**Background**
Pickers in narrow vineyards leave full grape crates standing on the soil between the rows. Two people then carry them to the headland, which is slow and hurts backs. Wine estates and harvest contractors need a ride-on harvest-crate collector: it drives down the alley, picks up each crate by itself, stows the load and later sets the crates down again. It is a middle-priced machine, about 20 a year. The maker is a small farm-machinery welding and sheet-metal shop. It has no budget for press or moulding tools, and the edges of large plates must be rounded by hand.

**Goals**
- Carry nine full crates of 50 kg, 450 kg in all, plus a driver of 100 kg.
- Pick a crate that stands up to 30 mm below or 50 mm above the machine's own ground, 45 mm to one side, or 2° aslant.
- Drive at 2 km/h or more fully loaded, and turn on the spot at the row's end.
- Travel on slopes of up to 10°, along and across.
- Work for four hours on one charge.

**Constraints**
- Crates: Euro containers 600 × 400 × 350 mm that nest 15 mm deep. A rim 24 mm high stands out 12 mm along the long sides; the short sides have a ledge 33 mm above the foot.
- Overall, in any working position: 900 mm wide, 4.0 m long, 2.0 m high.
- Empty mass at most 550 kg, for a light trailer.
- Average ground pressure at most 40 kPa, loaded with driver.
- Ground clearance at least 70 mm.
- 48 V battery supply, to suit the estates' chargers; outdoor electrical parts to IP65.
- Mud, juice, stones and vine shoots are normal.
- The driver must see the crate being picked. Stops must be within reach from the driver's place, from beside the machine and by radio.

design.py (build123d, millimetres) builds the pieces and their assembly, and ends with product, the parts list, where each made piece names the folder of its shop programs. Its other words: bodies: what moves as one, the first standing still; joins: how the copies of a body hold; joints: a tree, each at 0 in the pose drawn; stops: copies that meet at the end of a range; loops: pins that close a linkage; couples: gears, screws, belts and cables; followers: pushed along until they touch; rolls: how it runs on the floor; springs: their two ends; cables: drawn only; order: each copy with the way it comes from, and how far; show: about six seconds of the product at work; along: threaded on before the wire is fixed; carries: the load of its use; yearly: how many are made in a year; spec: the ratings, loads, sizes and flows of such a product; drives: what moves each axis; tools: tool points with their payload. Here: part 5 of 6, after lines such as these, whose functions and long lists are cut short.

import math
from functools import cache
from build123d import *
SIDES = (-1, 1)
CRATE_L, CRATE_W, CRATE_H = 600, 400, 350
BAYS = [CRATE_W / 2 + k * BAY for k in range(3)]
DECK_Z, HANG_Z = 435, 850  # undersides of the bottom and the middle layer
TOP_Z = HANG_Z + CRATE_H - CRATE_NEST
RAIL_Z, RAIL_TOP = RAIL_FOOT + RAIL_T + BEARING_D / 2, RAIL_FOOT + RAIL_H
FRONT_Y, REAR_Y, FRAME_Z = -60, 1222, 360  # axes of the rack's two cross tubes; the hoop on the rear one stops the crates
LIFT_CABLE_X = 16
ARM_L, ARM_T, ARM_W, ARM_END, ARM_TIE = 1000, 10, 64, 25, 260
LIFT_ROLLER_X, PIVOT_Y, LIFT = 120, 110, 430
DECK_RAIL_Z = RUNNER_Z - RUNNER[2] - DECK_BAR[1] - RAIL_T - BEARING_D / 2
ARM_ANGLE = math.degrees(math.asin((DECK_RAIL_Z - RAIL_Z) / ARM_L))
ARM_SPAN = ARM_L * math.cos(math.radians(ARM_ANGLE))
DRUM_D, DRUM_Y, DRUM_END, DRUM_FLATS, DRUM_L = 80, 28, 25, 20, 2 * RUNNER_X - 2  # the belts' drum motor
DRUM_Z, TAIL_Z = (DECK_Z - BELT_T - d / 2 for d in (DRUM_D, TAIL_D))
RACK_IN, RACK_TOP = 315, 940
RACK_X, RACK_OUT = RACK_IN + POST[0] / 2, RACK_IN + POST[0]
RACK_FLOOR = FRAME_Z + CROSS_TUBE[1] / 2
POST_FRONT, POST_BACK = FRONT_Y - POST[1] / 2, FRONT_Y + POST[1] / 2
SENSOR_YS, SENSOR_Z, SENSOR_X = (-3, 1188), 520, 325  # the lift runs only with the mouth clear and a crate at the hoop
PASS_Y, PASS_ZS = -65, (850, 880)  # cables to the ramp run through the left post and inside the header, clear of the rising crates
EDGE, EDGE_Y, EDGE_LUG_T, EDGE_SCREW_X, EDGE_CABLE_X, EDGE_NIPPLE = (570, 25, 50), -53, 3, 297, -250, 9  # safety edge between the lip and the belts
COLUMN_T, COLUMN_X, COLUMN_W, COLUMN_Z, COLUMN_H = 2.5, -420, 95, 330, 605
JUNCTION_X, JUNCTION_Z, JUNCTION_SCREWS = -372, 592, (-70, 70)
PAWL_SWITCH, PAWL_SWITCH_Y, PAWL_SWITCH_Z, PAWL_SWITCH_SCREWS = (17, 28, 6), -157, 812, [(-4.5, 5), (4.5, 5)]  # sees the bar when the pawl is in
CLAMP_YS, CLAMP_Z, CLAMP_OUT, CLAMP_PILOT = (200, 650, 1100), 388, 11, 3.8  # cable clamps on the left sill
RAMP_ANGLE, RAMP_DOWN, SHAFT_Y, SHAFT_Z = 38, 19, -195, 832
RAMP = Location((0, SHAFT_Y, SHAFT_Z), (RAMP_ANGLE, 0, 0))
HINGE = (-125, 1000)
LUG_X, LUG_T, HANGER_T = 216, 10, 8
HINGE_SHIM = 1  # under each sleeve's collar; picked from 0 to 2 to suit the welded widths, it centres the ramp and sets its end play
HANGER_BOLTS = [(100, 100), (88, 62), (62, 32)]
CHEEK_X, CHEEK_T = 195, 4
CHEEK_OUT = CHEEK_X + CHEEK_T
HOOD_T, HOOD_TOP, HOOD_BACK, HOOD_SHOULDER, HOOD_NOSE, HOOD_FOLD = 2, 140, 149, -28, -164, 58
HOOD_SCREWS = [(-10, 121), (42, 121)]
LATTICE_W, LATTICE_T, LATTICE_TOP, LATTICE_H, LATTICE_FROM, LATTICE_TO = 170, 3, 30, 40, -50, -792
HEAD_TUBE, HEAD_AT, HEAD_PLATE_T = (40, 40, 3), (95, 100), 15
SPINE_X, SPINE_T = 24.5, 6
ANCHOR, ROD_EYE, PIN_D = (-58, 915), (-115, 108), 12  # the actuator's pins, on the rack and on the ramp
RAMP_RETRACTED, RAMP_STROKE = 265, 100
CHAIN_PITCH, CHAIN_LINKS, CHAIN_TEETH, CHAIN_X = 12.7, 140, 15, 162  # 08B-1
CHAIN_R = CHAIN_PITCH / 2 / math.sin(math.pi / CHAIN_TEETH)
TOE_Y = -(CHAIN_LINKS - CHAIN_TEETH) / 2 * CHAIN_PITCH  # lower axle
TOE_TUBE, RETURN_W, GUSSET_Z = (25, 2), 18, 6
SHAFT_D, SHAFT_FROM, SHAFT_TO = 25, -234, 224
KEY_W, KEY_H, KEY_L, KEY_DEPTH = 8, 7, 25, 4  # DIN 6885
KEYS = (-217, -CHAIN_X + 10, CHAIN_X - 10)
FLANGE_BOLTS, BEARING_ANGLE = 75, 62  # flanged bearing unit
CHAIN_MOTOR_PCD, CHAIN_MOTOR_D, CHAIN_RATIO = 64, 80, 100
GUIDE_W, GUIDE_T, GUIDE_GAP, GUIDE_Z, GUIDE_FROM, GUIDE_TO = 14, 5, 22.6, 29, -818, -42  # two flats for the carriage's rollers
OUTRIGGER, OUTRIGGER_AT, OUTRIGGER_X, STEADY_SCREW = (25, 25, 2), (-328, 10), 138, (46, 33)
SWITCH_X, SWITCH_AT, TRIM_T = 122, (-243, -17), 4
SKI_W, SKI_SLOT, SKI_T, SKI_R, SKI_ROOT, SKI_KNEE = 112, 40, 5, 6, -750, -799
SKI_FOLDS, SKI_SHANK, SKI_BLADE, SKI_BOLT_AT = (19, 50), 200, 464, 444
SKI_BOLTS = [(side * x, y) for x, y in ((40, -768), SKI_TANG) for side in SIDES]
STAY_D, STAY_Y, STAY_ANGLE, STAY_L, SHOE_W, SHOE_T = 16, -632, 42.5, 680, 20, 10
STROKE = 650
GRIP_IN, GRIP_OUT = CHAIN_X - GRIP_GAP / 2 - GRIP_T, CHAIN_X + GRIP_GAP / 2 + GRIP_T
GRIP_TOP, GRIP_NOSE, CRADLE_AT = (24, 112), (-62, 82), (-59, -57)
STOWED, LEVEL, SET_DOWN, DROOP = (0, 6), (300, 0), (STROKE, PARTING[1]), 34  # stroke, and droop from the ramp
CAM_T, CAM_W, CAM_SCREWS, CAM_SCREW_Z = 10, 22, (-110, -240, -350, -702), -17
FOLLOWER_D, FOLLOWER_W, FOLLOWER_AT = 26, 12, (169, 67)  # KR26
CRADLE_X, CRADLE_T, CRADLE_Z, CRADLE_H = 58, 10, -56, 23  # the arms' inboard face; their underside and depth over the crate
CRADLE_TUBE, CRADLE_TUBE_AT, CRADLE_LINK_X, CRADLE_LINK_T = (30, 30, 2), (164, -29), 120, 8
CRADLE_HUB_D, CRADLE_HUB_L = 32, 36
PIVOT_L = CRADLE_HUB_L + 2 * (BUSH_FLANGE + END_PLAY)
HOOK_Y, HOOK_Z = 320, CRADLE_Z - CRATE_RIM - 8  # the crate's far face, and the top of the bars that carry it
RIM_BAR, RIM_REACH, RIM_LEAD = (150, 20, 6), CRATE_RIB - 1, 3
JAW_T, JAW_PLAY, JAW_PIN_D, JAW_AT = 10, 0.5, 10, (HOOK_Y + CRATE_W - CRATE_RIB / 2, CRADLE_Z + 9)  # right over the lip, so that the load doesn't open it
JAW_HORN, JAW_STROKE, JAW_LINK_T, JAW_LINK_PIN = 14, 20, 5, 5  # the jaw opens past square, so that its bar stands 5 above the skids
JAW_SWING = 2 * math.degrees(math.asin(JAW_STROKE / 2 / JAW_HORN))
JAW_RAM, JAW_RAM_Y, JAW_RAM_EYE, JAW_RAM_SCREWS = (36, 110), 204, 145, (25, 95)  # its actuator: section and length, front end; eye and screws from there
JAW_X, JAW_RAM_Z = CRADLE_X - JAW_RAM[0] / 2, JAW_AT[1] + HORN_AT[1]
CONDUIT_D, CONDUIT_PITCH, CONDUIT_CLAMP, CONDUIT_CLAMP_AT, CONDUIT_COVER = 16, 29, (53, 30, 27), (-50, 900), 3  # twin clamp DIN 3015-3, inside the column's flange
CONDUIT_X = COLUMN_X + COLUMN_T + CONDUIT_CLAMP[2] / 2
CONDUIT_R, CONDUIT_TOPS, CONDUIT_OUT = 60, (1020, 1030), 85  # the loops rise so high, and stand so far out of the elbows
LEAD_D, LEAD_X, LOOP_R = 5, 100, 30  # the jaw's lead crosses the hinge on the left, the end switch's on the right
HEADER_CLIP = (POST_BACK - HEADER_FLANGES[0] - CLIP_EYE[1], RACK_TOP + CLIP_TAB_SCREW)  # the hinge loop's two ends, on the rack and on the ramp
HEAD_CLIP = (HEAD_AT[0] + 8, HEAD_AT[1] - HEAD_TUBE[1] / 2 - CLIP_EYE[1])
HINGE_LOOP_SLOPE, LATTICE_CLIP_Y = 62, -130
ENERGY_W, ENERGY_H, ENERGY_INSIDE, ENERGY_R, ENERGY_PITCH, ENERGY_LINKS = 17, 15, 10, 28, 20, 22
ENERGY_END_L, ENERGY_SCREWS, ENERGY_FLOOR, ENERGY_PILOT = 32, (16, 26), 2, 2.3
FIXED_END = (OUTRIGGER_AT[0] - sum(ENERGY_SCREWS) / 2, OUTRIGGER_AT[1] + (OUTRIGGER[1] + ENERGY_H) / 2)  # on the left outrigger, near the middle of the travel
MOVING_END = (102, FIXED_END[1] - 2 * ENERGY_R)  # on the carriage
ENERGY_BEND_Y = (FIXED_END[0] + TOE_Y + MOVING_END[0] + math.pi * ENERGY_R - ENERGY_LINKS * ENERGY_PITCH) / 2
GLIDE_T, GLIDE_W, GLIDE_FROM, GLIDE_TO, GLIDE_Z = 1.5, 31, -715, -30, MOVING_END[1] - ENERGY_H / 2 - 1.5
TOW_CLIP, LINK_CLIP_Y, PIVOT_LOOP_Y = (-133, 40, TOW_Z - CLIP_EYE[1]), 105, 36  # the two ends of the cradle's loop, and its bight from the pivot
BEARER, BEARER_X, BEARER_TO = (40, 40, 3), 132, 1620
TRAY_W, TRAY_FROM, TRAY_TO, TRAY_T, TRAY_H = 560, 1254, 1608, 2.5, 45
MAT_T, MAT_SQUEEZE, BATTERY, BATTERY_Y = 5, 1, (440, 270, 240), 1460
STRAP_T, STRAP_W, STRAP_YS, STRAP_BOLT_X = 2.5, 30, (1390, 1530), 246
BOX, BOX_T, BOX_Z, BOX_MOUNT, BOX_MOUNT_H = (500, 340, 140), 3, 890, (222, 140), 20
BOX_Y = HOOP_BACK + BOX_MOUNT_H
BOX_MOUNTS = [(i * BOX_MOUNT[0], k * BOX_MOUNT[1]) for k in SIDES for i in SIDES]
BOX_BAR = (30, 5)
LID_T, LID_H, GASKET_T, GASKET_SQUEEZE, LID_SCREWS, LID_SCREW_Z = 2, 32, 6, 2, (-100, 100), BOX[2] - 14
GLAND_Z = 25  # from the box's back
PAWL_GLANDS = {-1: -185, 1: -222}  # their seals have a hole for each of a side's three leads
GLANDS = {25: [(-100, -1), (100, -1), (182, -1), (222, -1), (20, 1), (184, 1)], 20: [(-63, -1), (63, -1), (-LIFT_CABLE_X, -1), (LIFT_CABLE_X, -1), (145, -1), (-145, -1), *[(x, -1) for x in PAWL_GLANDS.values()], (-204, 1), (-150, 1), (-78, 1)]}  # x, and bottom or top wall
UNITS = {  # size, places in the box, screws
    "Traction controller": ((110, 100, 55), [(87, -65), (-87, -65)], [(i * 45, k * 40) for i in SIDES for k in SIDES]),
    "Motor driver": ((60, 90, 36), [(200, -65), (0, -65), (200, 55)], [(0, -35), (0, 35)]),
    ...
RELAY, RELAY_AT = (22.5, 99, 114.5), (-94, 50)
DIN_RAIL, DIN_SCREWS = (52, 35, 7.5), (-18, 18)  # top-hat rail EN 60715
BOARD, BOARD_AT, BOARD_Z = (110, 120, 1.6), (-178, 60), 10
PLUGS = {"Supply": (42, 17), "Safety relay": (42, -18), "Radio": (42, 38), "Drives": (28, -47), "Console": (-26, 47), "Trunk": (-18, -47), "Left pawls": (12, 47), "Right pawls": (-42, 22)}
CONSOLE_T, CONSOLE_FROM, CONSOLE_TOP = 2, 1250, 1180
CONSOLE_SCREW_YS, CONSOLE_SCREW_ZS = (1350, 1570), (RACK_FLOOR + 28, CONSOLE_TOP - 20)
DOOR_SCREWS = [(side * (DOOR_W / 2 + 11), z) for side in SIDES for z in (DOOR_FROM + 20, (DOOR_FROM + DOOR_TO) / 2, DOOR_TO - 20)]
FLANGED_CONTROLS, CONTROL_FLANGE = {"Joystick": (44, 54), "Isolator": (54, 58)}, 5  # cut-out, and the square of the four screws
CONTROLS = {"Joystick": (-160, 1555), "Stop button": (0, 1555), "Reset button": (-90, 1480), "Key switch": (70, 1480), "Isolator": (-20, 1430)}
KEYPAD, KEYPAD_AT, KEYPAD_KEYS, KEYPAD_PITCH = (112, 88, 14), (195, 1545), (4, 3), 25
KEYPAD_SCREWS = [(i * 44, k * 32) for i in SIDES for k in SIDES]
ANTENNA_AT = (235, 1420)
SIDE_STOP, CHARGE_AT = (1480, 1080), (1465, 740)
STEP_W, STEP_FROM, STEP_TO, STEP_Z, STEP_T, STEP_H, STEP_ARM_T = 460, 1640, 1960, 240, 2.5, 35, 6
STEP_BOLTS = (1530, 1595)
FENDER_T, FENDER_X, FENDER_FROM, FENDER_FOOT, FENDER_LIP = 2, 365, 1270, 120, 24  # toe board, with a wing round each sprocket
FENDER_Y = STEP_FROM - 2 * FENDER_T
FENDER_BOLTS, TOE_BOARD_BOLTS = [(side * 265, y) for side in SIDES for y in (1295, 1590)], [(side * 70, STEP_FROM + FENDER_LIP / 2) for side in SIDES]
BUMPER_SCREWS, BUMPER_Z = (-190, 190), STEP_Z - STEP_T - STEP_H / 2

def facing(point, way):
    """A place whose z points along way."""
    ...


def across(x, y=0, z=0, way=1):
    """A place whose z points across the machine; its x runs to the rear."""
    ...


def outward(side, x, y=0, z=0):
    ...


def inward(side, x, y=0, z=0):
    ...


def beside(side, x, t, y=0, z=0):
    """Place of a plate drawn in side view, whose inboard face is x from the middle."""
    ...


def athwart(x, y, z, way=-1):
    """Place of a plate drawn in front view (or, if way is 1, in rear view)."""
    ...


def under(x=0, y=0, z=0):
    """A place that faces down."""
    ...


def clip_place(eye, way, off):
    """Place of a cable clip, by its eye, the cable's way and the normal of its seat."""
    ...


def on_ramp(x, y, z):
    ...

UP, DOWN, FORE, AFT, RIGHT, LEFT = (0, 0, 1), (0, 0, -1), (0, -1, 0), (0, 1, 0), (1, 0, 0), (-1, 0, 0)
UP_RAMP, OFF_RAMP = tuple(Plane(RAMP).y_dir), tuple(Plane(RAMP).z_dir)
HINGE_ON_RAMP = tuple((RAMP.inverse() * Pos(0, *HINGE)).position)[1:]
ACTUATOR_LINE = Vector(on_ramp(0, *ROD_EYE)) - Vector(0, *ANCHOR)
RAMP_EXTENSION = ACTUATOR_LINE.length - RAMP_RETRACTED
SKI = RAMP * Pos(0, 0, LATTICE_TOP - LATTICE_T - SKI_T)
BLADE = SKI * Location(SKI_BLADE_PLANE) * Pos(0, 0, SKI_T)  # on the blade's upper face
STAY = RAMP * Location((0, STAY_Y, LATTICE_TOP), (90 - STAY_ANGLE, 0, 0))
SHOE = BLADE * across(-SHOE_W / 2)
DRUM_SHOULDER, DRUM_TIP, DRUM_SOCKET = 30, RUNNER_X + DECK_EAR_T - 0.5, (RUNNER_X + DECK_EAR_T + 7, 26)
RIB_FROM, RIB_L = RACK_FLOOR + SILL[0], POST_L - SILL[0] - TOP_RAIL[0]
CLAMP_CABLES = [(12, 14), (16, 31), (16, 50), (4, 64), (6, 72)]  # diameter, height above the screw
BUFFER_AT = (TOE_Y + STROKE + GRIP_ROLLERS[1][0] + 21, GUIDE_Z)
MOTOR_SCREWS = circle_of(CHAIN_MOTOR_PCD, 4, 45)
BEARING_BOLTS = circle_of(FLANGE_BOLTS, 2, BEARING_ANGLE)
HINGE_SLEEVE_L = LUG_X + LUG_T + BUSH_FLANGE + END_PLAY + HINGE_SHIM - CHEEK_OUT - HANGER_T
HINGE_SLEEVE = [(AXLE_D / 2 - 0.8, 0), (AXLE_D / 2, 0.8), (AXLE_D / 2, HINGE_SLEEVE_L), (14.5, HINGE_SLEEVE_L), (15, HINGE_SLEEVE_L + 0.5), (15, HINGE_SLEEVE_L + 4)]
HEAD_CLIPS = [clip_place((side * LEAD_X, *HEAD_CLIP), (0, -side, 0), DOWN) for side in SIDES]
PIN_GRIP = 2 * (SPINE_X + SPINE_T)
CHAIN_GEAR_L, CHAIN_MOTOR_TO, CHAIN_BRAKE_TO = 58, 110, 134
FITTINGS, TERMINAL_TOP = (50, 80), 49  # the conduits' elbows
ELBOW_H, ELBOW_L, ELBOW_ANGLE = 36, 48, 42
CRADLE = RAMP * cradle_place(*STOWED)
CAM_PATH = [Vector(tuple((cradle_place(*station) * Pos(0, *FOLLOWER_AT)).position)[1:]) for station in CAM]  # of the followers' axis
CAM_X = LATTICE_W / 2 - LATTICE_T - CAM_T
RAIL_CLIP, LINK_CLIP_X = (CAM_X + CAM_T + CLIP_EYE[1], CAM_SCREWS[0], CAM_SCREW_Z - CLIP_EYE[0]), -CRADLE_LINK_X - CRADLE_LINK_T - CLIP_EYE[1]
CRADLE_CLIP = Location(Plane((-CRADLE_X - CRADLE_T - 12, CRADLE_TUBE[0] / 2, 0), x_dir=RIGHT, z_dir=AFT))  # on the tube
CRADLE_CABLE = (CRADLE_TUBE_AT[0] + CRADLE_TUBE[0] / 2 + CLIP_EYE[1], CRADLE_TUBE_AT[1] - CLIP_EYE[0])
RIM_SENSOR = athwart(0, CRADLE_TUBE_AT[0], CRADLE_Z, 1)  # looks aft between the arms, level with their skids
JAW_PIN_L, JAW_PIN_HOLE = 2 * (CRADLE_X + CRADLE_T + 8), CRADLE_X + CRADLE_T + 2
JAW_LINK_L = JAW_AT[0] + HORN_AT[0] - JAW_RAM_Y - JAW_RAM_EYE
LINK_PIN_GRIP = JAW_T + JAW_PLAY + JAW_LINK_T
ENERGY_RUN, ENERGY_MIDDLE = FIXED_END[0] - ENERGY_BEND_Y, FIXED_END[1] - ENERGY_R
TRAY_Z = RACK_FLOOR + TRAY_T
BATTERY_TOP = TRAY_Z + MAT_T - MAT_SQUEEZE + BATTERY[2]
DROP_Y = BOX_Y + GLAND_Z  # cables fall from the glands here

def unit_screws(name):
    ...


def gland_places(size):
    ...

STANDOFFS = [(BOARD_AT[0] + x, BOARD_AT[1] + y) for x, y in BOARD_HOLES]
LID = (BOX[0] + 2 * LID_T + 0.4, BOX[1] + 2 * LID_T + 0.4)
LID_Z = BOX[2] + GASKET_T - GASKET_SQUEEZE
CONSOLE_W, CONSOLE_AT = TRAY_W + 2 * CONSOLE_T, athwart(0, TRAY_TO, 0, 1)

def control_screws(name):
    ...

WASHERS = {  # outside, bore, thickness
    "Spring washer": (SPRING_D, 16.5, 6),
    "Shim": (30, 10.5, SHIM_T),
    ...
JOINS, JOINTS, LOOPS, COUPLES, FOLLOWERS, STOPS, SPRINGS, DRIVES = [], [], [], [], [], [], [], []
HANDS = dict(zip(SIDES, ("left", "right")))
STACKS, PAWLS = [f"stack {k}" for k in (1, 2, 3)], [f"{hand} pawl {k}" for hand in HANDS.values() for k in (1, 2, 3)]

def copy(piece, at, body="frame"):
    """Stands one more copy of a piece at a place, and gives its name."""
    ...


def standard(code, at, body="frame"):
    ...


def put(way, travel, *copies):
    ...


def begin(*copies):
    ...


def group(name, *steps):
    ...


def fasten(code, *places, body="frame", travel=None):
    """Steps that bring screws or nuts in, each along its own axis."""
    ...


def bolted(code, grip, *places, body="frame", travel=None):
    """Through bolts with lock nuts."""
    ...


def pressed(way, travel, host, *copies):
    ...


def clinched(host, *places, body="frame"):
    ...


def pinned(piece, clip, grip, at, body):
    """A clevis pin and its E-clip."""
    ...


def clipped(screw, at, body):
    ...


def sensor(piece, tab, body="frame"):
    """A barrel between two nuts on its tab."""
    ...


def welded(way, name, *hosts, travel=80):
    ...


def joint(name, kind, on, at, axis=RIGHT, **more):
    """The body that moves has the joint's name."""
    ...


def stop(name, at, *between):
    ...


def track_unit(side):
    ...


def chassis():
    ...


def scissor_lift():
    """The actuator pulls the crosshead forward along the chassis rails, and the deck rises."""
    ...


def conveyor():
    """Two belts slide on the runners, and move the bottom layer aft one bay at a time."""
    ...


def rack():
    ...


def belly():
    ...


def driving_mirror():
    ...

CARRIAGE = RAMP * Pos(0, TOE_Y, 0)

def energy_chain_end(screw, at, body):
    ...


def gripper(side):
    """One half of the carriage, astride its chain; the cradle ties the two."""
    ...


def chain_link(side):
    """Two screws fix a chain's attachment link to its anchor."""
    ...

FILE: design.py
def cradle():
    """Hangs on a pivot in each gripper, and rests with its two followers on the cam rails."""
    body, (_, wide, thick), core = "cradle", RIM_BAR, GRIP_IN - PIVOT_L / 2
    on = lambda piece, at, owner=body: copy(piece, CRADLE * at, owner)
    cross = on("Cradle tube", Pos(0, *CRADLE_TUBE_AT))
    arms = [on("Cradle arm", beside(side, CRADLE_X, CRADLE_T)) for side in SIDES]
    steps, fitting = [begin(cross)], []
    for side, arm in zip(SIDES, arms):
        out, link, hub = (side, 0, 0), on("Cradle link", beside(side, CRADLE_LINK_X, CRADLE_LINK_T)), on("Cradle hub", outward(side, core - CRADLE_HUB_L / 2))
        steps += [welded(out, arm, cross), welded(out, link, cross), welded(-Plane(CRADLE).y_dir, hub, link)]
        fitting += [*[pressed((s, 0, 0), 12, hub, on("Bush", Pos(side * core, 0, 0) * outward(s, CRADLE_HUB_L / 2))) for s in SIDES],
                    put(out, 25, on("Cam follower", outward(side, CRADLE_X + CRADLE_T, *FOLLOWER_AT))),
                    *fasten("ISO4035 M10x1", CRADLE * inward(side, CRADLE_X, *FOLLOWER_AT), body=body, travel=20)]
    down = -Plane(CRADLE).z_dir
    steps += [welded(down, on("Rim bar", Pos(0, HOOK_Y + RIM_REACH - wide / 2, HOOK_Z - thick / 2)), *arms), welded(down, on("Sensor tab", RIM_SENSOR), cross),
              *fitting, *sensor("Rim sensor", CRADLE * RIM_SENSOR, body)]

    bar = on("Rim bar", Pos(0, HOOK_Y + CRATE_W - RIM_REACH + wide / 2, HOOK_Z - thick / 2) * Rot(0, 0, 180), "jaw")
    pin, ram = on("Jaw pin", across(0, *JAW_AT)), Pos(-JAW_X, JAW_RAM_Y, JAW_RAM_Z)
    housing, piston = on("Jaw actuator housing", ram), on("Jaw actuator rod", ram, "jaw rod")
    eye, horn = (CRADLE * across(LINK_PIN_GRIP - JAW_X - JAW_T / 2, JAW_RAM_Y + JAW_RAM_EYE + y, JAW_RAM_Z) for y in (0, JAW_LINK_L))
    steps += [
        group("jaw", begin(bar), *[welded(-down, on("Jaw", beside(side, JAW_X - JAW_T / 2, JAW_T, *JAW_AT), "jaw"), bar) for side in SIDES]), put(down, 70, "@jaw"),
        put(-down, 30, *[on("Jaw spacer", inward(side, CRADLE_X, *JAW_AT)) for side in SIDES]), put(RIGHT, JAW_PIN_L, pin),
        pressed(Plane(CRADLE).y_dir, 25, pin, *[on("Spring pin", facing((side * JAW_PIN_HOLE, JAW_AT[0] - WASHERS["Spring pin"][2] / 2, JAW_AT[1]), AFT)) for side in SIDES]),
        put(-down, 60, housing, piston), *fasten("ISO4017 M5x16", *[CRADLE * outward(-1, CRADLE_X + CRADLE_T, JAW_RAM_Y + y, JAW_RAM_Z) for y in JAW_RAM_SCREWS], body=body),
        put(-down, 40, copy("Jaw link", eye * Pos(0, 0, -JAW_LINK_T), "jaw link")),
        *[step for at, owner in ((eye, "jaw rod"), (horn, "jaw")) for step in pinned("Link pin", 4, LINK_PIN_GRIP, at * Rot(0, 0, -90), owner)],
        *clipped("TAPPING 4.8x13", CRADLE * Pos(0, *CRADLE_TUBE_AT) * CRADLE_CLIP, body),
        *clipped("ISO7045 M5x10", CRADLE * clip_place((LINK_CLIP_X, LINK_CLIP_Y, CRADLE_CABLE[1]), AFT, LEFT), body),
    ]
    joint(body, "hinge", "carriage", CRADLE.position, LEFT, range=[-STOWED[1], DROOP - STOWED[1]])
    joint("jaw", "hinge", body, (CRADLE * Pos(0, *JAW_AT)).position, range=[0, JAW_SWING])
    joint("jaw rod", "slide", body, eye.position, -Plane(CRADLE).y_dir, range=[0, JAW_STROKE])
    joint("jaw link", "hinge", "jaw rod", eye.position)
    LOOPS.append({"between": ["jaw link", "jaw"], "at": list(horn.position), "axis": RIGHT})
    FOLLOWERS.append({"joint": body, "between": ["Cam follower-1", "Cam rail-1"], "toward": 1})
    for end in (0, JAW_STROKE):
        stop("jaw rod", end, piston, housing)
    DRIVES.append({"joint": "jaw", "by": [housing, piston], "rated": 2.2, "peak": 3, "speed": 80, "brake": True})  # its screw locks itself

    # It is hung on the cam rails at their upper end, and runs down them to the grippers
    path = [list(Vector(on_ramp(0, b.X, b.Y)) - Vector(on_ramp(0, a.X, a.Y))) for a, b in zip(CAM_PATH, CAM_PATH[1:-1])]
    swing = {"at": list((CRADLE * Pos(0, *FOLLOWER_AT)).position), "axis": RIGHT, "angle": 2.5}
    steps = [group(body, *steps), {"put": ["@cradle"], "turn": swing, "path": [list(OFF_RAMP), *path, list(Vector(UP_RAMP) * 420)]}]
    for side in SIDES:
        seat, washer = CARRIAGE * inward(side, GRIP_IN, *CRADLE_AT), WASHERS["Pivot washer"][2]
        steps += [put((-side, 0, 0), 45, copy("Pivot sleeve", seat, "carriage")), put((-side, 0, 0), 10, copy("Pivot washer", seat * Pos(0, 0, PIVOT_L), "carriage")),
                  *bolted("ISO4017 M8x90", GRIP_OUT - GRIP_IN + PIVOT_L + washer, seat * Pos(0, 0, PIVOT_L + washer), body="carriage")]
    return steps


def energy_chain():
    """Leads the jaw's cable from the left outrigger to the tow arm. It is linked to its two ends last, as its bend covers a screw of the shelf."""
    return [
        put(UP_RAMP, GLIDE_TO - GLIDE_FROM + 20, copy("Glide shelf", RAMP * outward(-1, CAM_X + CAM_T), "ramp")),
        *fasten("ISO7045 M5x10", *[RAMP * outward(-1, CAM_X + CAM_T + GLIDE_T, y, CAM_SCREW_Z) for y in CAM_SCREWS], body="ramp"),
        *energy_chain_end("TAPPING 2.9x9.5", RAMP * Pos(-LEAD_X, FIXED_END[0], FIXED_END[1] - ENERGY_H / 2), "ramp"),
        {"put": [copy("Energy chain", RAMP * across(-LEAD_X), "ramp")], "in_place": "threaded"},
    ]

def ramp():
    body, below, down_ramp = "ramp", tuple(-Vector(OFF_RAMP)), tuple(-Vector(UP_RAMP))
    on = lambda piece, at: copy(piece, RAMP * at, body)
    hold = lambda code, *places: fasten(code, *[RAMP * at for at in places], body=body)

    lattice, toe = on("Lattice", Pos(0, 0, LATTICE_TOP - LATTICE_T)), on("Toe tube", across(RETURN_W / 2 - CHAIN_X, TOE_Y))
    spines, head = [on("Spine", beside(side, SPINE_X, SPINE_T)) for side in SIDES], on("Head tube", Pos(0, *HEAD_AT))
    stay = copy("Stay", STAY, body)
    steps = [begin(lattice), welded(down_ramp, toe, lattice), *[welded(OFF_RAMP, spine, lattice) for spine in spines], welded(OFF_RAMP, head, *spines),
             welded(OFF_RAMP, stay, lattice), welded(Plane(STAY).z_dir, copy("Stay shoe", SHOE, body), stay)]
    for side in SIDES:
        out, outrigger = (side, 0, 0), on("Outrigger", outward(side, LATTICE_W / 2, *OUTRIGGER_AT))
        gusset = Location((side * LATTICE_W / 2, TOE_Y + math.sqrt(TOE_TUBE[0] ** 2 / 4 - GUSSET_Z**2), GUSSET_Z + (side < 0) * TRIM_T), (0, 90 - 90 * side, 0))
        steps += [welded(out, on("Head plate", beside(side, CHEEK_X - HEAD_PLATE_T, HEAD_PLATE_T)), head), welded(OFF_RAMP, on("Gusset", gusset), lattice, toe),
                  welded(out, outrigger, lattice), welded(out, on("Steady bar", beside(side, OUTRIGGER_X, TRIM_T, *OUTRIGGER_AT)), outrigger),
                  welded(below, on("Cam rail", beside(side, CAM_X, CAM_T)), lattice)]
    clip = clip_place((-LEAD_X, LATTICE_CLIP_Y, FIXED_END[1]), FORE, UP)
    steps += [
        welded(LEFT, on("Clip tab", clip * Location((0, 0, -TRIM_T), (0, 0, 180))), lattice),
        welded(UP_RAMP, on("Switch plate", beside(1, SWITCH_X, TRIM_T)), outrigger),
        put(RIGHT, 50, on("End switch", across(SWITCH_X + TRIM_T / 2, *SWITCH_AT))),
        *fasten("ISO4035 M12x1", RAMP * across(SWITCH_X + TRIM_T, *SWITCH_AT), RAMP * across(SWITCH_X, *SWITCH_AT, -1), body=body, travel=25),
        *hold("ISO4017 M4x5", *[Pos(0, *OUTRIGGER_AT) * inward(side, OUTRIGGER_X, *STEADY_SCREW) for side in SIDES]),
        put(down_ramp, 145, copy("Ski", SKI, body)),
        *bolted("ISO7380 M8x20", LATTICE_T + SKI_T, *[RAMP * Pos(x, y, LATTICE_TOP) for x, y in SKI_BOLTS], body=body),
        *bolted("ISO4017 M8x25", SHOE_T + SKI_T, BLADE * Pos(0, SKI_BOLT_AT, SHOE_T), body=body),
        put(RIGHT, 400, on("Toe axle", across(0, TOE_Y))),
    ]
    idlers = []
    for side in SIDES:
        at, name = across(side * CHAIN_X, TOE_Y) * Rot(0, 0, 180), f"{HANDS[side]} return"
        idlers.append(copy("Return sprocket", RAMP * at, name))
        joint(name, "hinge", body, (RAMP * at).position)
        steps += [put((side, 0, 0), 50, on("Return ring", at), idlers[-1]), put((side, 0, 0), 30, on("Toe spacer", outward(side, CHAIN_X + RETURN_W / 2, TOE_Y)))]
    steps += [step for at in (*HEAD_CLIPS, clip, clip_place(RAIL_CLIP, FORE, RIGHT)) for step in clipped("ISO7045 M5x10", RAMP * at, body)]
    for side in SIDES:
        steps += [gripper(side), put(UP_RAMP, 120, f"@{HANDS[side]} gripper")]
    joint(body, "hinge", "frame", (0, *HINGE), range=[-RAMP_ANGLE, RAMP_DOWN])
    joint("carriage", "slide", body, on_ramp(0, TOE_Y, GUIDE_Z), UP_RAMP, range=[0, STROKE], after={"ramp": -RAMP_ANGLE, "jaw": JAW_SWING})
    steps += cradle() + energy_chain()

    shaft = RAMP * across(0)
    chain_shaft, sprockets = copy("Chain shaft", shaft, "chain"), [copy("Chain sprocket", RAMP * inward(side, CHAIN_X), "chain") for side in SIDES]
    keys = [copy("Key", shaft * Location(Plane((SHAFT_D / 2 - KEY_DEPTH, 0, z), x_dir=UP, z_dir=RIGHT)), "chain") for z in KEYS]
    shaft_group = group("chain shaft", begin(chain_shaft), pressed(UP_RAMP, 10, chain_shaft, *keys[1:]), *[put((side, 0, 0), 110, teeth) for side, teeth in zip(SIDES, sprockets)],
                        *fasten("ISO4026 M6x10", *[RAMP * inward(side, CHAIN_X) * facing((-SHAFT_D / 2 - 10, 0, 15), LEFT) for side in SIDES], body="chain"), pressed(UP_RAMP, 10, chain_shaft, keys[0]))

    motor, unit = RAMP * outward(-1, CHEEK_OUT), RAMP * outward(1, CHEEK_OUT) * Rot(0, 0, BEARING_ANGLE)
    gear, stator, brake = copy("Chain gear", motor, body), copy("Chain stator", motor * Rot(0, 0, RAMP_ANGLE - 90), body), copy("Chain brake", motor, body)
    hub, rotor = copy("Chain gear hub", motor, "chain"), copy("Chain rotor", motor, "chain rotor")
    elbows = [copy("Conduit elbow", at, body) for at in ELBOWS]
    buffers = [on("Rail buffer", inward(side, CHEEK_X, *BUFFER_AT)) for side in SIDES]
    for side, piece, buffer in zip(SIDES, ("Motor cheek", "Bearing cheek"), buffers):
        name, plate = piece.lower(), on(piece, beside(side, CHEEK_X, CHEEK_T))
        fitting = [begin(plate), *[welded((-side, 0, 0), on("Guide flat", inward(side, CHEEK_X - GUIDE_W / 2, GUIDE_FROM, GUIDE_Z + way * (GUIDE_GAP + GUIDE_T) / 2)), plate) for way in SIDES],
                   put((-side, 0, 0), 25, buffer), *hold("ISO10511 M6", outward(side, CHEEK_OUT, *BUFFER_AT))]
        if side < 0:
            fitting += [put(LEFT, 20, gear, stator, brake, hub, rotor), put(UP, 12, *elbows), *hold("ISO4017 M6x12", *[inward(side, CHEEK_X, y, z) for y, z in MOTOR_SCREWS])]
        steps += [group(name, *fitting), put((side, 0, 0), 40, f"@{name}"), put((side, 0, 0), 20, on("Hanger arm", beside(side, CHEEK_OUT, HANGER_T))),
                  *hold("ISO4017 M10x20", outward(side, CHEEK_OUT, TOE_Y)), *hold("ISO4017 M10x25", *[outward(side, CHEEK_OUT + HANGER_T, y, z) for y, z in HANGER_BOLTS[::2]]),
                  *fasten("ROD M10x80", RAMP * outward(side, CHEEK_X - HEAD_PLATE_T + 80, *HANGER_BOLTS[1]), body=body, travel=30),
                  *fasten("ISO4032 M10", RAMP * outward(side, CHEEK_OUT + HANGER_T, *HANGER_BOLTS[1]), body=body, travel=60)]
        if side < 0:
            steps += [shaft_group, put(RIGHT, 60, "@chain shaft")]
    chains = [on("Chain", across(side * CHAIN_X)) for side in SIDES]
    steps += [put(RIGHT, 30, copy("Bearing housing", unit, body), copy("Bearing insert", unit, "chain")), *fasten("ISO4026 M5x5", unit * across(SHAFT_D / 2 + 5, 0, 19), body="chain"),
              *bolted("ISO4017 M8x25", CHEEK_T + 8, *[RAMP * across(CHEEK_OUT + 8, y, z) for y, z in BEARING_BOLTS], body=body), {"put": chains, "in_place": "threaded"},
              *chain_link(-1), *chain_link(1)]

    housing, piston = copy("Ramp actuator housing", RAM_AT, "ramp actuator"), copy("Ramp actuator rod", RAM_AT * Pos(0, 0, RAMP_EXTENSION), "ramp rod")
    pin = lambda at, owner: pinned("Clevis pin", 10, PIN_GRIP, at, owner)
    hood = on("Hood", Pos(0, 0, HOOD_TOP - HOOD_T))
    screws = [(side, y, z) for side in SIDES for y, z in HOOD_SCREWS]
    sleeves = []
    for side in SIDES:
        name, at = f"{HANDS[side]} hinge sleeve", outward(side, CHEEK_OUT + HANGER_T, *HINGE)
        shim = copy("Hinge shim", at * Pos(0, 0, HINGE_SLEEVE_L - HINGE_SHIM), body)
        sleeves += [group(name, begin(copy("Hinge sleeve", at, body)), put((-side, 0, 0), 30, shim)), put((side, 0, 0), 30, f"@{name}")]

    joint("ramp actuator", "hinge", "frame", (0, *ANCHOR))
    joint("ramp rod", "slide", "ramp actuator", on_ramp(0, *ROD_EYE), ACTUATOR_LINE.normalized(), range=[-RAMP_EXTENSION, RAMP_STROKE - RAMP_EXTENSION])
    joint("chain", "hinge", body, shaft.position)
    joint("chain rotor", "hinge", body, (motor * Pos(0, 0, (CHAIN_GEAR_L + CHAIN_MOTOR_TO) / 2)).position)
    LOOPS.append({"between": ["ramp rod", body], "at": on_ramp(0, *ROD_EYE), "axis": RIGHT})
    COUPLES.extend([
        {"follows": "chain rotor", "drive": "chain", "ratio": CHAIN_RATIO, "between": [rotor, hub], "unit": True},
        {"follows": "carriage", "drive": "chain", "ratio": math.radians(CHAIN_R), "between": ["Chain anchor-1", sprockets[0]], "belt": chains[0]},
        *[{"follows": f"{HANDS[side]} return", "drive": "chain", "between": [idler, teeth], "belt": chain} for side, idler, teeth, chain in zip(SIDES, idlers, sprockets, chains)],
    ])
    for end in (-RAMP_EXTENSION, RAMP_STROKE - RAMP_EXTENSION):
        stop("ramp rod", end, piston, housing)
    stop("carriage", 0, "Gripper plate-1", toe)
    stop("carriage", STROKE, "Roller 608-2", buffers[0])
    # The ramp's actuator has no brake: its screw locks itself
    DRIVES.extend([{"joint": body, "by": [housing, piston], "rated": 780, "peak": 980, "speed": 5, "brake": True}, {"joint": "chain", "by": [stator, rotor], "rated": 95, "peak": 120, "speed": 180, "brake": True}])
    return [
        put(ACTUATOR_LINE.normalized(), 60, housing, piston, copy("Ramp actuator motor", RAM_AT * Pos(-62, 0, 67), "ramp actuator")), *pin(across(PIN_GRIP / 2, *ANCHOR), "frame"),
        group("ramp", *steps), put(ACTUATOR_LINE.normalized(), 400, "@ramp"),
        *sleeves,
        *bolted("ISO4017 M12x50", HANGER_T + HINGE_SLEEVE[-1][1], *[outward(side, CHEEK_OUT + HANGER_T + HINGE_SLEEVE[-1][1], *HINGE) for side in SIDES], body=body),
        *pin(RAMP * across(PIN_GRIP / 2, *ROD_EYE), body),
        group("hood", begin(hood), *clinched(hood, *[RAMP * inward(side, CHEEK_X - HOOD_T, y, z) for side, y, z in screws], body=body)), put(OFF_RAMP, 110, "@hood"),
        *hold("ISO7380 M6x12", *[outward(side, CHEEK_OUT, y, z) for side, y, z in screws]),
    ]


def control(name, at):
    """A switch in its panel hole."""
    head = put(Plane(at).z_dir, 50, copy(name, at))
    if name in FLANGED_CONTROLS:
        return [head, *bolted("ISO7045 M5x16", CONTROL_FLANGE + CONSOLE_T, *[at * Pos(x, y, CONTROL_FLANGE) for x, y in control_screws(name)])]
    return [head, put(-Plane(at).z_dir, 15, copy(f"{name} block", at * under(z=-CONSOLE_T)))]


def power_unit():
    box, lid, board = copy("Control box", BOX_AT), copy("Box lid", BOX_AT * Pos(0, 0, LID_Z)), copy("Vehicle board", BOX_AT * Pos(*BOARD_AT, BOARD_Z))
    gasket = copy("Lid gasket", BOX_AT * Pos(0, 0, LID_Z - GASKET_T))
    mat = copy("Battery mat", Pos(0, BATTERY_Y, TRAY_Z))
    JOINS.extend([[gasket, lid, "glue"], [mat, "Battery tray-1", "glue"]])
    lid_screws = [(side, y) for side in SIDES for y in LID_SCREWS]
    ends, seat = [copy("Box end", BOX_AT * beside(side, BOX[0] / 2 - BOX_T, BOX_T)) for side in SIDES], BOX_AT * Pos(*RELAY_AT, BOX_T)
    rail, relay = copy("DIN rail", seat), copy("Safety relay", seat * Pos(0, 0, DIN_RAIL[2]))
    JOINS.append([relay, rail, "snap"])
    fitting = [begin(box), *[welded(AFT, end, box, travel=150) for end in ends],
               *[step for side, end in zip(SIDES, ends) for step in clinched(end, *[BOX_AT * inward(side, BOX[0] / 2 - BOX_T, y, LID_SCREW_Z) for y in LID_SCREWS])],
               pressed(FORE, 15, box, *[standard("STANDOFF M3x10", BOX_AT * Pos(x, y)) for x, y in STANDOFFS]),
               put(AFT, 150, rail), *bolted("ISO7045 M5x12", BOX_T + 1, *[seat * under(x, 0, -BOX_T) for x in DIN_SCREWS]), put(AFT, 150, relay)]
    for size in GLANDS:
        for at in gland_places(size):
            gland = "Triple gland" if round(at.position.X) in PAWL_GLANDS.values() else f"Gland M{size}"
            fitting += [put(Plane(BOX_AT * at).z_dir, 15, copy(gland, BOX_AT * at)), put(-Plane(BOX_AT * at).z_dir, 10, copy(f"Gland nut M{size}", BOX_AT * at * under(z=-BOX_T)))]
    fitting += [
        put(AFT, 150, *[copy(name, BOX_AT * Pos(x, y, BOX_T)) for name in UNITS for x, y in UNITS[name][1]]),
        *fasten("ISO7045 M5x10", *[BOX_AT * under(x, y) for name in UNITS for x, y in unit_screws(name)]),
        put(AFT, 140, board), *fasten("ISO7045 M3x6", *[BOX_AT * Pos(x, y, BOARD_Z + BOARD[2]) for x, y in STANDOFFS]),
    ]
    console, top = copy("Console", CONSOLE_AT), copy("Console top", Pos(0, 0, CONSOLE_TOP))
    step, bumper = copy("Step", Pos(0, 0, STEP_Z - STEP_T)), athwart(0, STEP_TO, BUMPER_Z, 1)
    arm_x = BEARER_X + BEARER[1] / 2
    return [
        put(AFT, 30, *[copy("Box mount", BOX_AT * Pos(x, y, -BOX_MOUNT_H)) for x, y in BOX_MOUNTS]),
        {"put": [standard("ISO10511 M8", BOX_AT * under(x, y, -BOX_MOUNT_H - BOX_BAR[1])) for x, y in BOX_MOUNTS], "path": [[0, -60, 0], [0, 0, 900]]},
        put(UP, 50, mat), put(UP, 60, copy("Battery", Pos(0, BATTERY_Y, BATTERY_TOP - BATTERY[2]))),
        put(UP, 280, *[copy("Battery strap", Pos(0, y, BATTERY_TOP)) for y in STRAP_YS]),
        *bolted("ISO4017 M8x20", STRAP_T + TRAY_T, *[Pos(side * STRAP_BOLT_X, y, TRAY_Z + STRAP_T) for side in SIDES for y in STRAP_YS]),
        group("control box", *fitting), put(AFT, 100, "@control box"), *fasten("ISO4017 M8x12", *[BOX_AT * Pos(x, y, BOX_T) for x, y in BOX_MOUNTS]),
        group("lid", begin(lid), put(FORE, 40, gasket)), put(AFT, 40, "@lid"), *fasten("ISO7380 M6x12", *[BOX_AT * outward(side, LID[0] / 2, y, LID_SCREW_Z) for side, y in lid_screws]),
        group("step", begin(step), *[welded(DOWN, copy("Step arm", beside(side, arm_x, STEP_ARM_T)), step) for side in SIDES],
              put(AFT, 20, copy("Bumper", bumper)), *fasten("ISO4017 M6x12", *[bumper * under(x, 0, -STEP_T) for x in BUMPER_SCREWS])),
        put(AFT, 130, "@step"), *bolted("ISO4762 M10x25", STEP_ARM_T + BEARER[2], *[inward(side, arm_x - BEARER[2], y, FRAME_Z) for side in SIDES for y in STEP_BOLTS], travel=70),
        group("fender", begin(fender := copy("Fender", athwart(0, FENDER_Y, 0, 1))), *clinched(fender, *[under(x, y, RACK_FLOOR - FENDER_T) for x, y in FENDER_BOLTS])),
        {"put": ["@fender"], "path": [[0, 360, 0], [0, 0, 200]]},
        *fasten("ISO7380 M6x12", *[Pos(x, y, TRAY_Z) for x, y in FENDER_BOLTS]), *bolted("ISO7380 M6x16", FENDER_T + STEP_T, *[Pos(x, y, STEP_Z + FENDER_T) for x, y in TOE_BOARD_BOLTS]),
        group("console", begin(console), *clinched(console, *[inward(side, TRAY_W / 2, y, CONSOLE_SCREW_ZS[1]) for side in SIDES for y in CONSOLE_SCREW_YS], *[CONSOLE_AT * under(x, z) for x, z in DOOR_SCREWS]),
              *[step for side in SIDES for step in control("Stop button", outward(side, CONSOLE_W / 2, *SIDE_STOP) * Rot(0, 0, 180))], *control("Charge socket", outward(1, CONSOLE_W / 2, *CHARGE_AT) * Rot(0, 0, 180)),
              group("console top", begin(top), *[step for name, place in CONTROLS.items() for step in control(name, Pos(*place, CONSOLE_TOP + CONSOLE_T))],
                    put(UP, 20, copy("Keypad", Pos(*KEYPAD_AT, CONSOLE_TOP + CONSOLE_T))), *fasten("ISO7045 M5x10", *[Pos(*KEYPAD_AT) * under(x, y, CONSOLE_TOP) for x, y in KEYPAD_SCREWS]),
                    put(UP, 20, copy("Antenna", Pos(*ANTENNA_AT, CONSOLE_TOP + CONSOLE_T))), *fasten("ISO4035 M12x1", under(*ANTENNA_AT, CONSOLE_TOP), travel=20)),
              put(UP, 60, "@console top"), *fasten("ISO7380 M6x12", *[outward(side, CONSOLE_W / 2 + CONSOLE_T, y, CONSOLE_SCREW_ZS[1]) for side in SIDES for y in CONSOLE_SCREW_YS])),
        put(AFT, 400, "@console"), *fasten("ISO7380 M6x12", *[outward(side, CONSOLE_W / 2, y, CONSOLE_SCREW_ZS[0]) for side in SIDES for y in CONSOLE_SCREW_YS]),
        put(AFT, 30, copy("Console door", CONSOLE_AT * Pos(0, 0, CONSOLE_T))), *fasten("ISO7380 M6x12", *[CONSOLE_AT * Pos(x, z, 2 * CONSOLE_T) for x, z in DOOR_SCREWS]),
    ]


def load():
    """The bottom layer stands on the belts; the two above it hang on the pawls."""
    steps = []
    for k, bay in reversed(list(enumerate(BAYS))):
        stack, colours = STACKS[k], ("Grey crate", "Red crate")[:: 1 if k % 2 == 0 else -1]
        low, middle, high = copy("Dark crate", Pos(0, bay, DECK_Z), "deck"), copy(colours[0], Pos(0, bay, HANG_Z), stack), copy(colours[1], Pos(0, bay, TOP_Z), stack)
        JOINS.extend([[low, "Belt-1", "rests"], [low, "Belt-2", "rests"], [high, middle, "rests"]])
        joint(stack, "slide", "frame", (0, bay, HANG_Z), UP, range=[0, LIFT], loose=True)
        steps += [{"put": [low], "path": [[0, 0, 5], [0, -bay - 320, 0]]}, put(UP, 760, middle), put(UP, 430, high)]
    return steps


RAM_AT = Location(Plane((0, *ANCHOR), x_dir=RIGHT, z_dir=ACTUATOR_LINE))
BOX_AT = athwart(0, BOX_Y, BOX_Z, 1)
ELBOWS = [Pos(-CHEEK_OUT - z, SHAFT_Y, SHAFT_Z + TERMINAL_TOP) for z in FITTINGS]
ORDER = [*chassis(), *scissor_lift(), *conveyor(), *rack(), *track_unit(-1), *track_unit(1), *belly(), *power_unit(), *load(), *driving_mirror(), *ramp()]



CABLE_BEND = 3.4  # radius, in diameters


def lay(d, *corners, body="frame", at=Location(), radius=None):
    """Points of a cable that runs straight from corner to corner."""
    points = [(at * Pos(*corner)).position for corner in corners]
    ways = [(b - a).normalized() for a, b in zip(points, points[1:])]
    spots = [(points[0], ways[0])]
    for point, before, after in zip(points[1:], ways, ways[1:]):
        reach = (radius or CABLE_BEND * d) * math.tan(math.radians(before.get_angle(after)) / 2)
        spots += [(point - before * reach, before), (point + after * reach, after)]
    return [[body, list(point), list(way)] for point, way in [*spots, (points[-1], ways[-1])]]


def cable(d, *corners, then=(), finish="black rubber", body="frame", at=Location()):
    return {"d": d, "finish": finish, "through": [*lay(d, *corners, body=body, at=at), *then]}


def in_box(x, y, z=GLAND_Z):
    return tuple((BOX_AT * Pos(x, y, z)).position)


def top_of(unit):
    return BOX_T + UNITS[unit][0][2] if unit in UNITS else BOARD_Z + BOARD[2]


def plug(name):
    return tuple(a + b for a, b in zip(BOARD_AT, PLUGS[name]))


def jumper(d, unit, start, other, end, height, finish="red rubber", via=()):
    """A lead from one unit in the control box to another."""
    return cable(d, (*start, top_of(unit)), *[(*corner, height) for corner in (start, *via, end)], (*end, top_of(other)), finish=finish, at=BOX_AT)


def from_relay(end, dx, z, reach):
    """From a terminal in the lower (-1) or the upper (1) end of the safety relay."""
    return [(RELAY_AT[0] + dx, RELAY_AT[1] + end * (RELAY[1] / 2 + y), z) for y in (0, reach)]


def along_sill(k, gland_x, column):
    """From a gland of the control box, forward through the clamps to the foot of the column."""
    x, z, turn_z = -RACK_OUT - CLAMP_OUT, CLAMP_Z + CLAMP_CABLES[k][1], 450 + 22 * k
    return [(-gland_x, DROP_Y, turn_z), (x, DROP_Y, turn_z), (x, CLAMP_YS[-1] + 40, z), (x, CLAMP_YS[0] - 30, z), (column[0], 40, z), (*column, z)]


def conduit(k, gland_x, way):
    """Up the column into the twin clamp, and from there in a free loop over the hinge's axis to its elbow."""
    end = ELBOWS[2 - k] * Location((0, 0, ELBOW_H), (0, -ELBOW_ANGLE, 0)) * Pos(0, 0, ELBOW_L)
    column = (CONDUIT_X, CONDUIT_CLAMP_AT[0] + way * CONDUIT_PITCH / 2)
    loop = [(*column, CONDUIT_CLAMP_AT[1]), (*column, CONDUIT_TOPS[k - 1]), tuple((end * Pos(0, 0, CONDUIT_OUT)).position), tuple(end.position)]
    rising, falling = (lay(CONDUIT_D, *loop, body=body, radius=CONDUIT_R) for body in ("frame", "ramp"))
    return cable(CONDUIT_D, in_box(gland_x, -110), *along_sill(k, gland_x, column), loop[0], then=[*rising[1:4], *falling[4:]], finish="black plastic")


def from_junction(dx, dz, y):
    return [(JUNCTION_X + dx, POST_FRONT - COLUMN_T, JUNCTION_Z + dz), (JUNCTION_X + dx, y, JUNCTION_Z + dz)]


def through_post(dx, dz, dy, z, x):
    """From the junction box up the column, and along the inside of the header."""
    return [*from_junction(dx, dz, PASS_Y + dy), (JUNCTION_X + dx, PASS_Y + dy, z), (x, PASS_Y + dy, z)]


def over_hinge(side, dz, *corners, then=()):
    """From a clip on the header in a free loop through the hinge's axis to a clip under the head tube, and on over the chain shaft."""
    x, (y, z) = side * LEAD_X, HEADER_CLIP
    peak = HINGE[1] + (y - HINGE[0]) * math.tan(math.radians(HINGE_LOOP_SLOPE))
    landing = HINGE_ON_RAMP[0] - (HINGE_ON_RAMP[1] - HEAD_CLIP[1]) / math.tan(math.radians(HINGE_LOOP_SLOPE - RAMP_ANGLE))
    loop = lay(LEAD_D, (x, y, z), (x, y, peak), (x, *HINGE), radius=LOOP_R)
    down = lay(LEAD_D, (x, *HINGE_ON_RAMP), (x, landing, HEAD_CLIP[1]), (x, HEAD_CLIP[0] - 25, HEAD_CLIP[1]), *corners, body="ramp", at=RAMP, radius=LOOP_R)
    return cable(LEAD_D, *through_post(4, dz, 3 * side, PASS_ZS[0], x), (x, y, RACK_TOP - 30), (x, y, z), then=[*loop[1:], *down[1:], *then])


def to_end_switch():
    x, y, z = RAIL_CLIP
    return over_hinge(1, 22, (LEAD_X, -10, 40), (x + 6, y + 50, z), (x, y + 20, z), (x, y - 20, z), (SWITCH_X - 21, SWITCH_AT[0] + 40, SWITCH_AT[1]), (SWITCH_X - 21, SWITCH_AT[0] + 6, SWITCH_AT[1]))


def to_jaw():
    """Through the energy chain and back under the tow arm; then in a free loop beside the cradle's pivot to a clip on its link, round the link, and through the arm to the actuator."""
    (y, z), (x, _, high), (moving, low) = CRADLE_CABLE, TOW_CLIP, MOVING_END
    back = moving + ENERGY_END_L + 18
    in_chain = [["carriage", on_ramp(-LEAD_X, ENERGY_BEND_Y - dy, ENERGY_MIDDLE + dz), tuple(way)] for dy, dz, way in ((0, ENERGY_R, -Vector(UP_RAMP)), (ENERGY_R, 0, -Vector(OFF_RAMP)), (0, -ENERGY_R, UP_RAMP))]
    towed = lay(LEAD_D, (-LEAD_X, moving, low), (-LEAD_X, back, low), (x - 2, back, low - 7), (x, TOW_CLIP[1] + 20, high), TOW_CLIP, body="carriage", at=CARRIAGE)
    corners = [tuple(at.position) for at in (CARRIAGE * Pos(*TOW_CLIP), CARRIAGE * Pos(x, CRADLE_AT[0] + PIVOT_LOOP_Y, high), CRADLE * Pos(LINK_CLIP_X, PIVOT_LOOP_Y, z), CRADLE * Pos(LINK_CLIP_X, LINK_CLIP_Y, z))]
    upper, lower = (lay(LEAD_D, *corners, body=body, radius=LOOP_R) for body in ("carriage", "cradle"))
    on_cradle = lay(LEAD_D, *[(*corner, z) for corner in ((LINK_CLIP_X, LINK_CLIP_Y), (LINK_CLIP_X, LINK_CLIP_Y + 12), (LINK_CLIP_X - 4, y - 45), (LINK_CLIP_X - 4, y + 22), (-96, y), (-JAW_X, y), (-JAW_X, JAW_RAM_Y))], body="cradle", at=CRADLE)
    return over_hinge(-1, 38, (-LEAD_X, LATTICE_CLIP_Y + 50, FIXED_END[1]), (-LEAD_X, *FIXED_END), then=[*in_chain, *towed, *upper[1:3], lower[4], *on_cradle])

def to_deck(x=-70, off=24):
    """The drum motor's cable is tied along the scissors, and turns round their centre axle."""
    middle, lean = Pos(x, PIVOT_Y + ARM_SPAN / 2, (RAIL_Z + DECK_RAIL_Z) / 2), ARM_L / 2 - 110
    return [
        *lay(6, (0, -lean, -off), (0, -10, -off), body="outer arms", at=middle * Rot(ARM_ANGLE, 0, 0)),
        ["inner arms", list((middle * Pos(0, off, 0)).position), UP],
        *lay(6, (0, -10, off), (0, -lean, off), body="inner arms", at=middle * Rot(-ARM_ANGLE, 0, 0)),
        *lay(6, (x, PIVOT_Y + 4, DECK_RAIL_Z + 19), (x, PIVOT_Y - 28, DECK_RAIL_Z + 19), (x, PIVOT_Y - 28, 330), (x, DRUM_Y, 330), (-DRUM_SOCKET[0], DRUM_Y, 330), (-DRUM_SOCKET[0], DRUM_Y, DRUM_Z - DRUM_SOCKET[1]), body="deck"),
    ]


def from_pawl(side, k):
    """From a pawl's switch down into the sill, out of its rear end, and up to the board; three run side by side."""
    x, y, row = side * RACK_X, BAYS[k] + PAWL_SWITCH_Y, k - 1
    start, gland_x, socket = side * (RACK_IN + PAWL_SWITCH[2] / 2), PAWL_GLANDS[side], plug(f"{HANDS[side].title()} pawls")
    bundle = [(x, BOX_Y - 7, RIB_FROM - 20), (x, BOX_Y - 7, 630 - 10 * side), (-gland_x, BOX_Y - 7, 630 - 10 * side), (-gland_x, DROP_Y, 630 - 10 * side),
              in_box(gland_x, -143), in_box(gland_x, -143, 100), in_box(socket[0] + 2, socket[1] - 2, 100)]
    bundle = [(a + 3 * side * row, b + 2.2 * row, c + 2.2 * row) for a, b, c in bundle]
    end_x, _, end_z = bundle[-1]
    return cable(3, (start, y, PAWL_SWITCH_Z), (start, y, RIB_FROM + 50), (bundle[0][0], y, RIB_FROM + 20), (bundle[0][0], y, bundle[0][2]), *bundle, (end_x, BOX_Y + top_of("Vehicle board"), end_z), finish=GREY)


def from_edge():
    """From the safety edge through the frame tube, aft through the clamps, and across under the control box to the safety relay."""
    x, z, gland_x = -RACK_OUT - CLAMP_OUT, CLAMP_Z + CLAMP_CABLES[4][1], -145
    return cable(6, (EDGE_CABLE_X, EDGE_Y, RACK_FLOOR - 5), (EDGE_CABLE_X, EDGE_Y, FRAME_Z - 5), (x, EDGE_Y, FRAME_Z - 5), (x, -10, FRAME_Z - 5), (x + 7, -10, z), (x + 7, CLAMP_YS[0] - 50, z), (x, CLAMP_YS[0] - 20, z), (x, CLAMP_YS[-1] + 20, z),
                 (x, CLAMP_YS[-1] + 60, 600), (x, BOX_Y + 3, 600), (-gland_x - 40, BOX_Y + 3, 600), (-gland_x, DROP_Y, 600),
                 *[in_box(*corner) for corner in ((gland_x, -142), (gland_x, -104, 108), *reversed(from_relay(-1, -5, 108, 60)))], finish=YELLOW)


SWITCH_Z, SENSOR_TAIL = CONSOLE_TOP - 30, -SENSOR_X - 27
POLES_Z, MINUS_X, RADIO_X = BATTERY_TOP + 25, UNITS["Bus bar"][1][0][0], UNITS["Radio receiver"][1][0][0]
STOP_AT, RESET_AT, KEY_AT, STICK_AT, ISOLATOR_AT = (CONTROLS[name] for name in ("Stop button", "Reset button", "Key switch", "Joystick", "Isolator"))

# Rails
#   48 V, 100 A and 187 A at peak: battery with its terminal fuse, isolator, 70 mm2; fuse 150 A, two contactors in series, fuse block, 35 mm2.
#     From the fuse block: 80 A and 16 mm2 to each traction controller; 25 A and 2 x 4 mm2 to the lift's and the chain's driver; 15 A and 2 x 4 mm2 to the ramp's.
#     The returns meet on the fuse block's negative bus, and go through the bus bar to the battery. The frame carries no current.
#   Charge, 30 A: socket, then the battery's own fused charge port.
#   24 V, 6 A: converter, fed by 2 x 0.75 mm2 from the fuse holder's 5 A tap; vehicle board, safety relay, radio receiver, key switch, joystick, keypad, sensors.
#   24 V for the jaw, 0.7 A: from the board through an instant contact of the safety relay, and back to JAW_RAIL. A stop or the key cuts it.
#   5 V, 0.3 A: regulator on the vehicle board.
# Loads and inputs
#   Traction motors, 2 x 70 A peak: traction controllers; 3 x 10 mm2. Their brakes, encoders and thermistors: the same controllers; 12 x 0.5 mm2.
#   Lift actuator, 22 A peak, with brake and encoder: middle motor driver; 2 x 4 + 6 x 0.5 mm2.
#   Chain motor, 15 A peak: left motor driver; 3 x 2.5 mm2 in one conduit, its brake and Hall sensors in the other.
#   Ramp actuator, 6 A peak, with potentiometer: upper motor driver; trunk cable, junction box, 2 x 1.5 + 3 x 0.5 mm2.
#   Drum motor, 4 A peak, with its own driver, encoder and brake: 48 V from the upper motor driver's fused outlet, and CAN; trunk cable, junction box, 2 x 1 + 2 x 0.25 mm2.
#   Jaw actuator, 0.7 A, with its own driver; it moves only while exactly one input is on, and else stays locked: JAW_RAIL, OPEN_OUT, SHUT_OUT and GRIP_IN; trunk cable, junction box, 7 x 0.25 mm2.
#   Rim sensor: vehicle board, RIM_IN; the second leg of the Y plug on the jaw's cable. That cable and the end switch's are PUR chain cable, rated to flex at 5 diameters.
#   The carriage's end switch and the three crate sensors: vehicle board, END_IN, AHEAD_IN, MOUTH_IN and FULL_IN; trunk cable, junction box.
#   Six pawl switches, 3 x 0.14 mm2 each: the board puts the three of a side in series, on LEFT_IN and RIGHT_IN. A cut lead reads as a pawl that is out.
#   CAN bus: vehicle board (which also carries the tilt sensor), joystick, keypad, radio receiver, drum motor, and one chain through both controllers and all three drivers.
#   Antenna: radio receiver; coaxial lead through a gland of its own.
#   Three stop buttons and the key (on a cable of their own, with the reset button), bumper, safety edge and radio stop: in series in both channels of the safety relay, without the board.
#     The jaw stands at once and the other drives brake for 0.5 s; then the relay drops each contactor by its own coil lead, and the spring brakes close. Only the reset button starts it again.
GREY, YELLOW = "grey rubber", "yellow rubber"
CABLES = [
    # Supply
    cable(16, (ISOLATOR_AT[0], ISOLATOR_AT[1] + 12, POLES_Z), (ISOLATOR_AT[0], ISOLATOR_AT[1] + 12, 760), (ISOLATOR_AT[0] - 40, ISOLATOR_AT[1] + 50, 880), (ISOLATOR_AT[0], ISOLATOR_AT[1] + 12, 1000),
          (ISOLATOR_AT[0], ISOLATOR_AT[1] + 12, CONSOLE_TOP - 45), finish="orange rubber"),
    cable(16, (ISOLATOR_AT[0], ISOLATOR_AT[1] - 26, SWITCH_Z), (ISOLATOR_AT[0], DROP_Y, SWITCH_Z), in_box(-ISOLATOR_AT[0], 128), finish="orange rubber"),
    cable(16, (12, 1465, POLES_Z), (12, 1465, 700), (12, 1540, 790), (-MINUS_X, 1540, 900), (-MINUS_X, 1430, 1020), (-MINUS_X, 1430, SWITCH_Z), (-MINUS_X, DROP_Y, SWITCH_Z), in_box(MINUS_X, 147)),
    cable(10, (TRAY_W / 2 - 45, *CHARGE_AT), (40, *CHARGE_AT), (40, CHARGE_AT[0], POLES_Z), finish="orange rubber"),
    jumper(12, "Fuse holder", (-12, 112), "Contactor", (-20, 29), 110),
    jumper(12, "Contactor", (-48, 15), "Contactor", (48, 15), 110),
    jumper(12, "Contactor", (22, 46), "Fuse block", (106, 52), 110),
    jumper(12, "Bus bar", (170, 132), "Fuse block", (92, 98), 100, "black rubber"),
    jumper(8, "Fuse block", (114, 12), "Traction controller", (114, -45), 88),
    jumper(8, "Fuse block", (128, 12), "Traction controller", (128, -45), 88, "black rubber"),
    jumper(8, "Fuse block", (86, 25), "Traction controller", (-50, -32), 105, via=[(86, -32)]),
    jumper(8, "Fuse block", (100, 25), "Traction controller", (-50, -46), 105, "black rubber", via=[(100, -46)]),
    jumper(9, "Fuse block", (140, 34), "Motor driver", (0, -70), 122, via=[(140, -70)]),
    jumper(9, "Fuse block", (148, 12), "Motor driver", (190, -40), 88),
    jumper(9, "Fuse block", (145, 80), "Motor driver", (212, 80), 80),
    jumper(6, "Fuse holder", (50, 112), "Converter", (-205, -60), 133),
    jumper(5, "Converter", (-182, -30), "Vehicle board", plug("Supply"), 80),
    # CAN bus and signals
    jumper(5, "Vehicle board", plug("Radio"), "Radio receiver", (-106, 120), 50, GREY),
    jumper(5, "Vehicle board", plug("Drives"), "Traction controller", (-130, -60), 90, GREY),
    jumper(5, "Traction controller", (-55, -75), "Motor driver", (-18, -75), 78, GREY),
    jumper(5, "Motor driver", (18, -85), "Traction controller", (55, -85), 78, GREY),
    jumper(5, "Traction controller", (130, -95), "Motor driver", (185, -95), 78, GREY),
    jumper(5, "Motor driver", (218, -35), "Motor driver", (218, 25), 60, GREY),
    jumper(6, "Vehicle board", (plug("Trunk")[0], plug("Trunk")[1] - 3), "Motor driver", (196, 45), 60, GREY, via=[(-165, -8), (196, -8)]),
    cable(6, in_box(*plug("Console"), top_of("Vehicle board")), in_box(*plug("Console"), 43), in_box(plug("Console")[0], 152), (-plug("Console")[0], DROP_Y, SWITCH_Z + 8), (-plug("Console")[0], 1340, SWITCH_Z + 8),
          (KEY_AT[0], KEY_AT[1] - 45, SWITCH_Z + 8), (KEY_AT[0], KEY_AT[1] - 19, SWITCH_Z + 8)),
    cable(6, (KEY_AT[0] + 17, KEY_AT[1], SWITCH_Z - 8), (KEY_AT[0] + 40, KEY_AT[1], SWITCH_Z - 8), (*KEYPAD_AT, SWITCH_Z - 8), (*KEYPAD_AT, CONSOLE_TOP - 12)),
    cable(6, (KEY_AT[0], KEY_AT[1] + 19, SWITCH_Z + 8), (KEY_AT[0], KEY_AT[1] + 42, SWITCH_Z + 8), (-50, KEY_AT[1] + 42, SWITCH_Z + 8), (-100, STICK_AT[1], SWITCH_Z), (STICK_AT[0] + 21, STICK_AT[1], SWITCH_Z)),
    cable(6, in_box(RADIO_X, 146), (-RADIO_X, DROP_Y, SWITCH_Z - 25), (*ANTENNA_AT, SWITCH_Z - 25), (*ANTENNA_AT, CONSOLE_TOP - 12)),
    # Stop circuit: key, reset, the three stop buttons, bumper, safety edge, radio stop, the two coils, and the board's enable, feedback and jaw rail
    cable(6, *[in_box(*corner) for corner in (*from_relay(1, -5, 108, 38), (-150, 137.5, 108), (-150, 137.5))], (150, DROP_Y, SWITCH_Z - 8), (150, 1345, SWITCH_Z - 8),
          (KEY_AT[0], KEY_AT[1] - 55, SWITCH_Z - 8), (KEY_AT[0], KEY_AT[1] - 19, SWITCH_Z - 8), finish=YELLOW),
    cable(6, (KEY_AT[0] - 17, KEY_AT[1], SWITCH_Z), (RESET_AT[0] + 17, RESET_AT[1], SWITCH_Z), finish=YELLOW),
    cable(6, (*KEY_AT, CONSOLE_TOP - 45), (*KEY_AT, CONSOLE_TOP - 75), (STOP_AT[0] + 8, STOP_AT[1] - 8, CONSOLE_TOP - 75), (STOP_AT[0] + 8, STOP_AT[1] - 8, CONSOLE_TOP - 45), finish=YELLOW),
    cable(6, (*STOP_AT, CONSOLE_TOP - 45), (*STOP_AT, SIDE_STOP[1]), (-120, *SIDE_STOP), (45 - TRAY_W / 2, *SIDE_STOP), finish=YELLOW),
    cable(6, (STOP_AT[0] + 8, STOP_AT[1] + 8, CONSOLE_TOP - 45), (STOP_AT[0] + 8, STOP_AT[1] + 8, SIDE_STOP[1]), (120, *SIDE_STOP), (TRAY_W / 2 - 45, *SIDE_STOP), finish=YELLOW),
    from_edge(),
    cable(6, *[in_box(*corner) for corner in (*from_relay(-1, 5, 108, 100), (LIFT_CABLE_X, -104, 108), (LIFT_CABLE_X, -138))], (-LIFT_CABLE_X, DROP_Y, 280), (-LIFT_CABLE_X, 1560, 280),
          (-LIFT_CABLE_X, 1620, BUMPER_Z), (-LIFT_CABLE_X, STEP_TO, BUMPER_Z), finish=YELLOW),
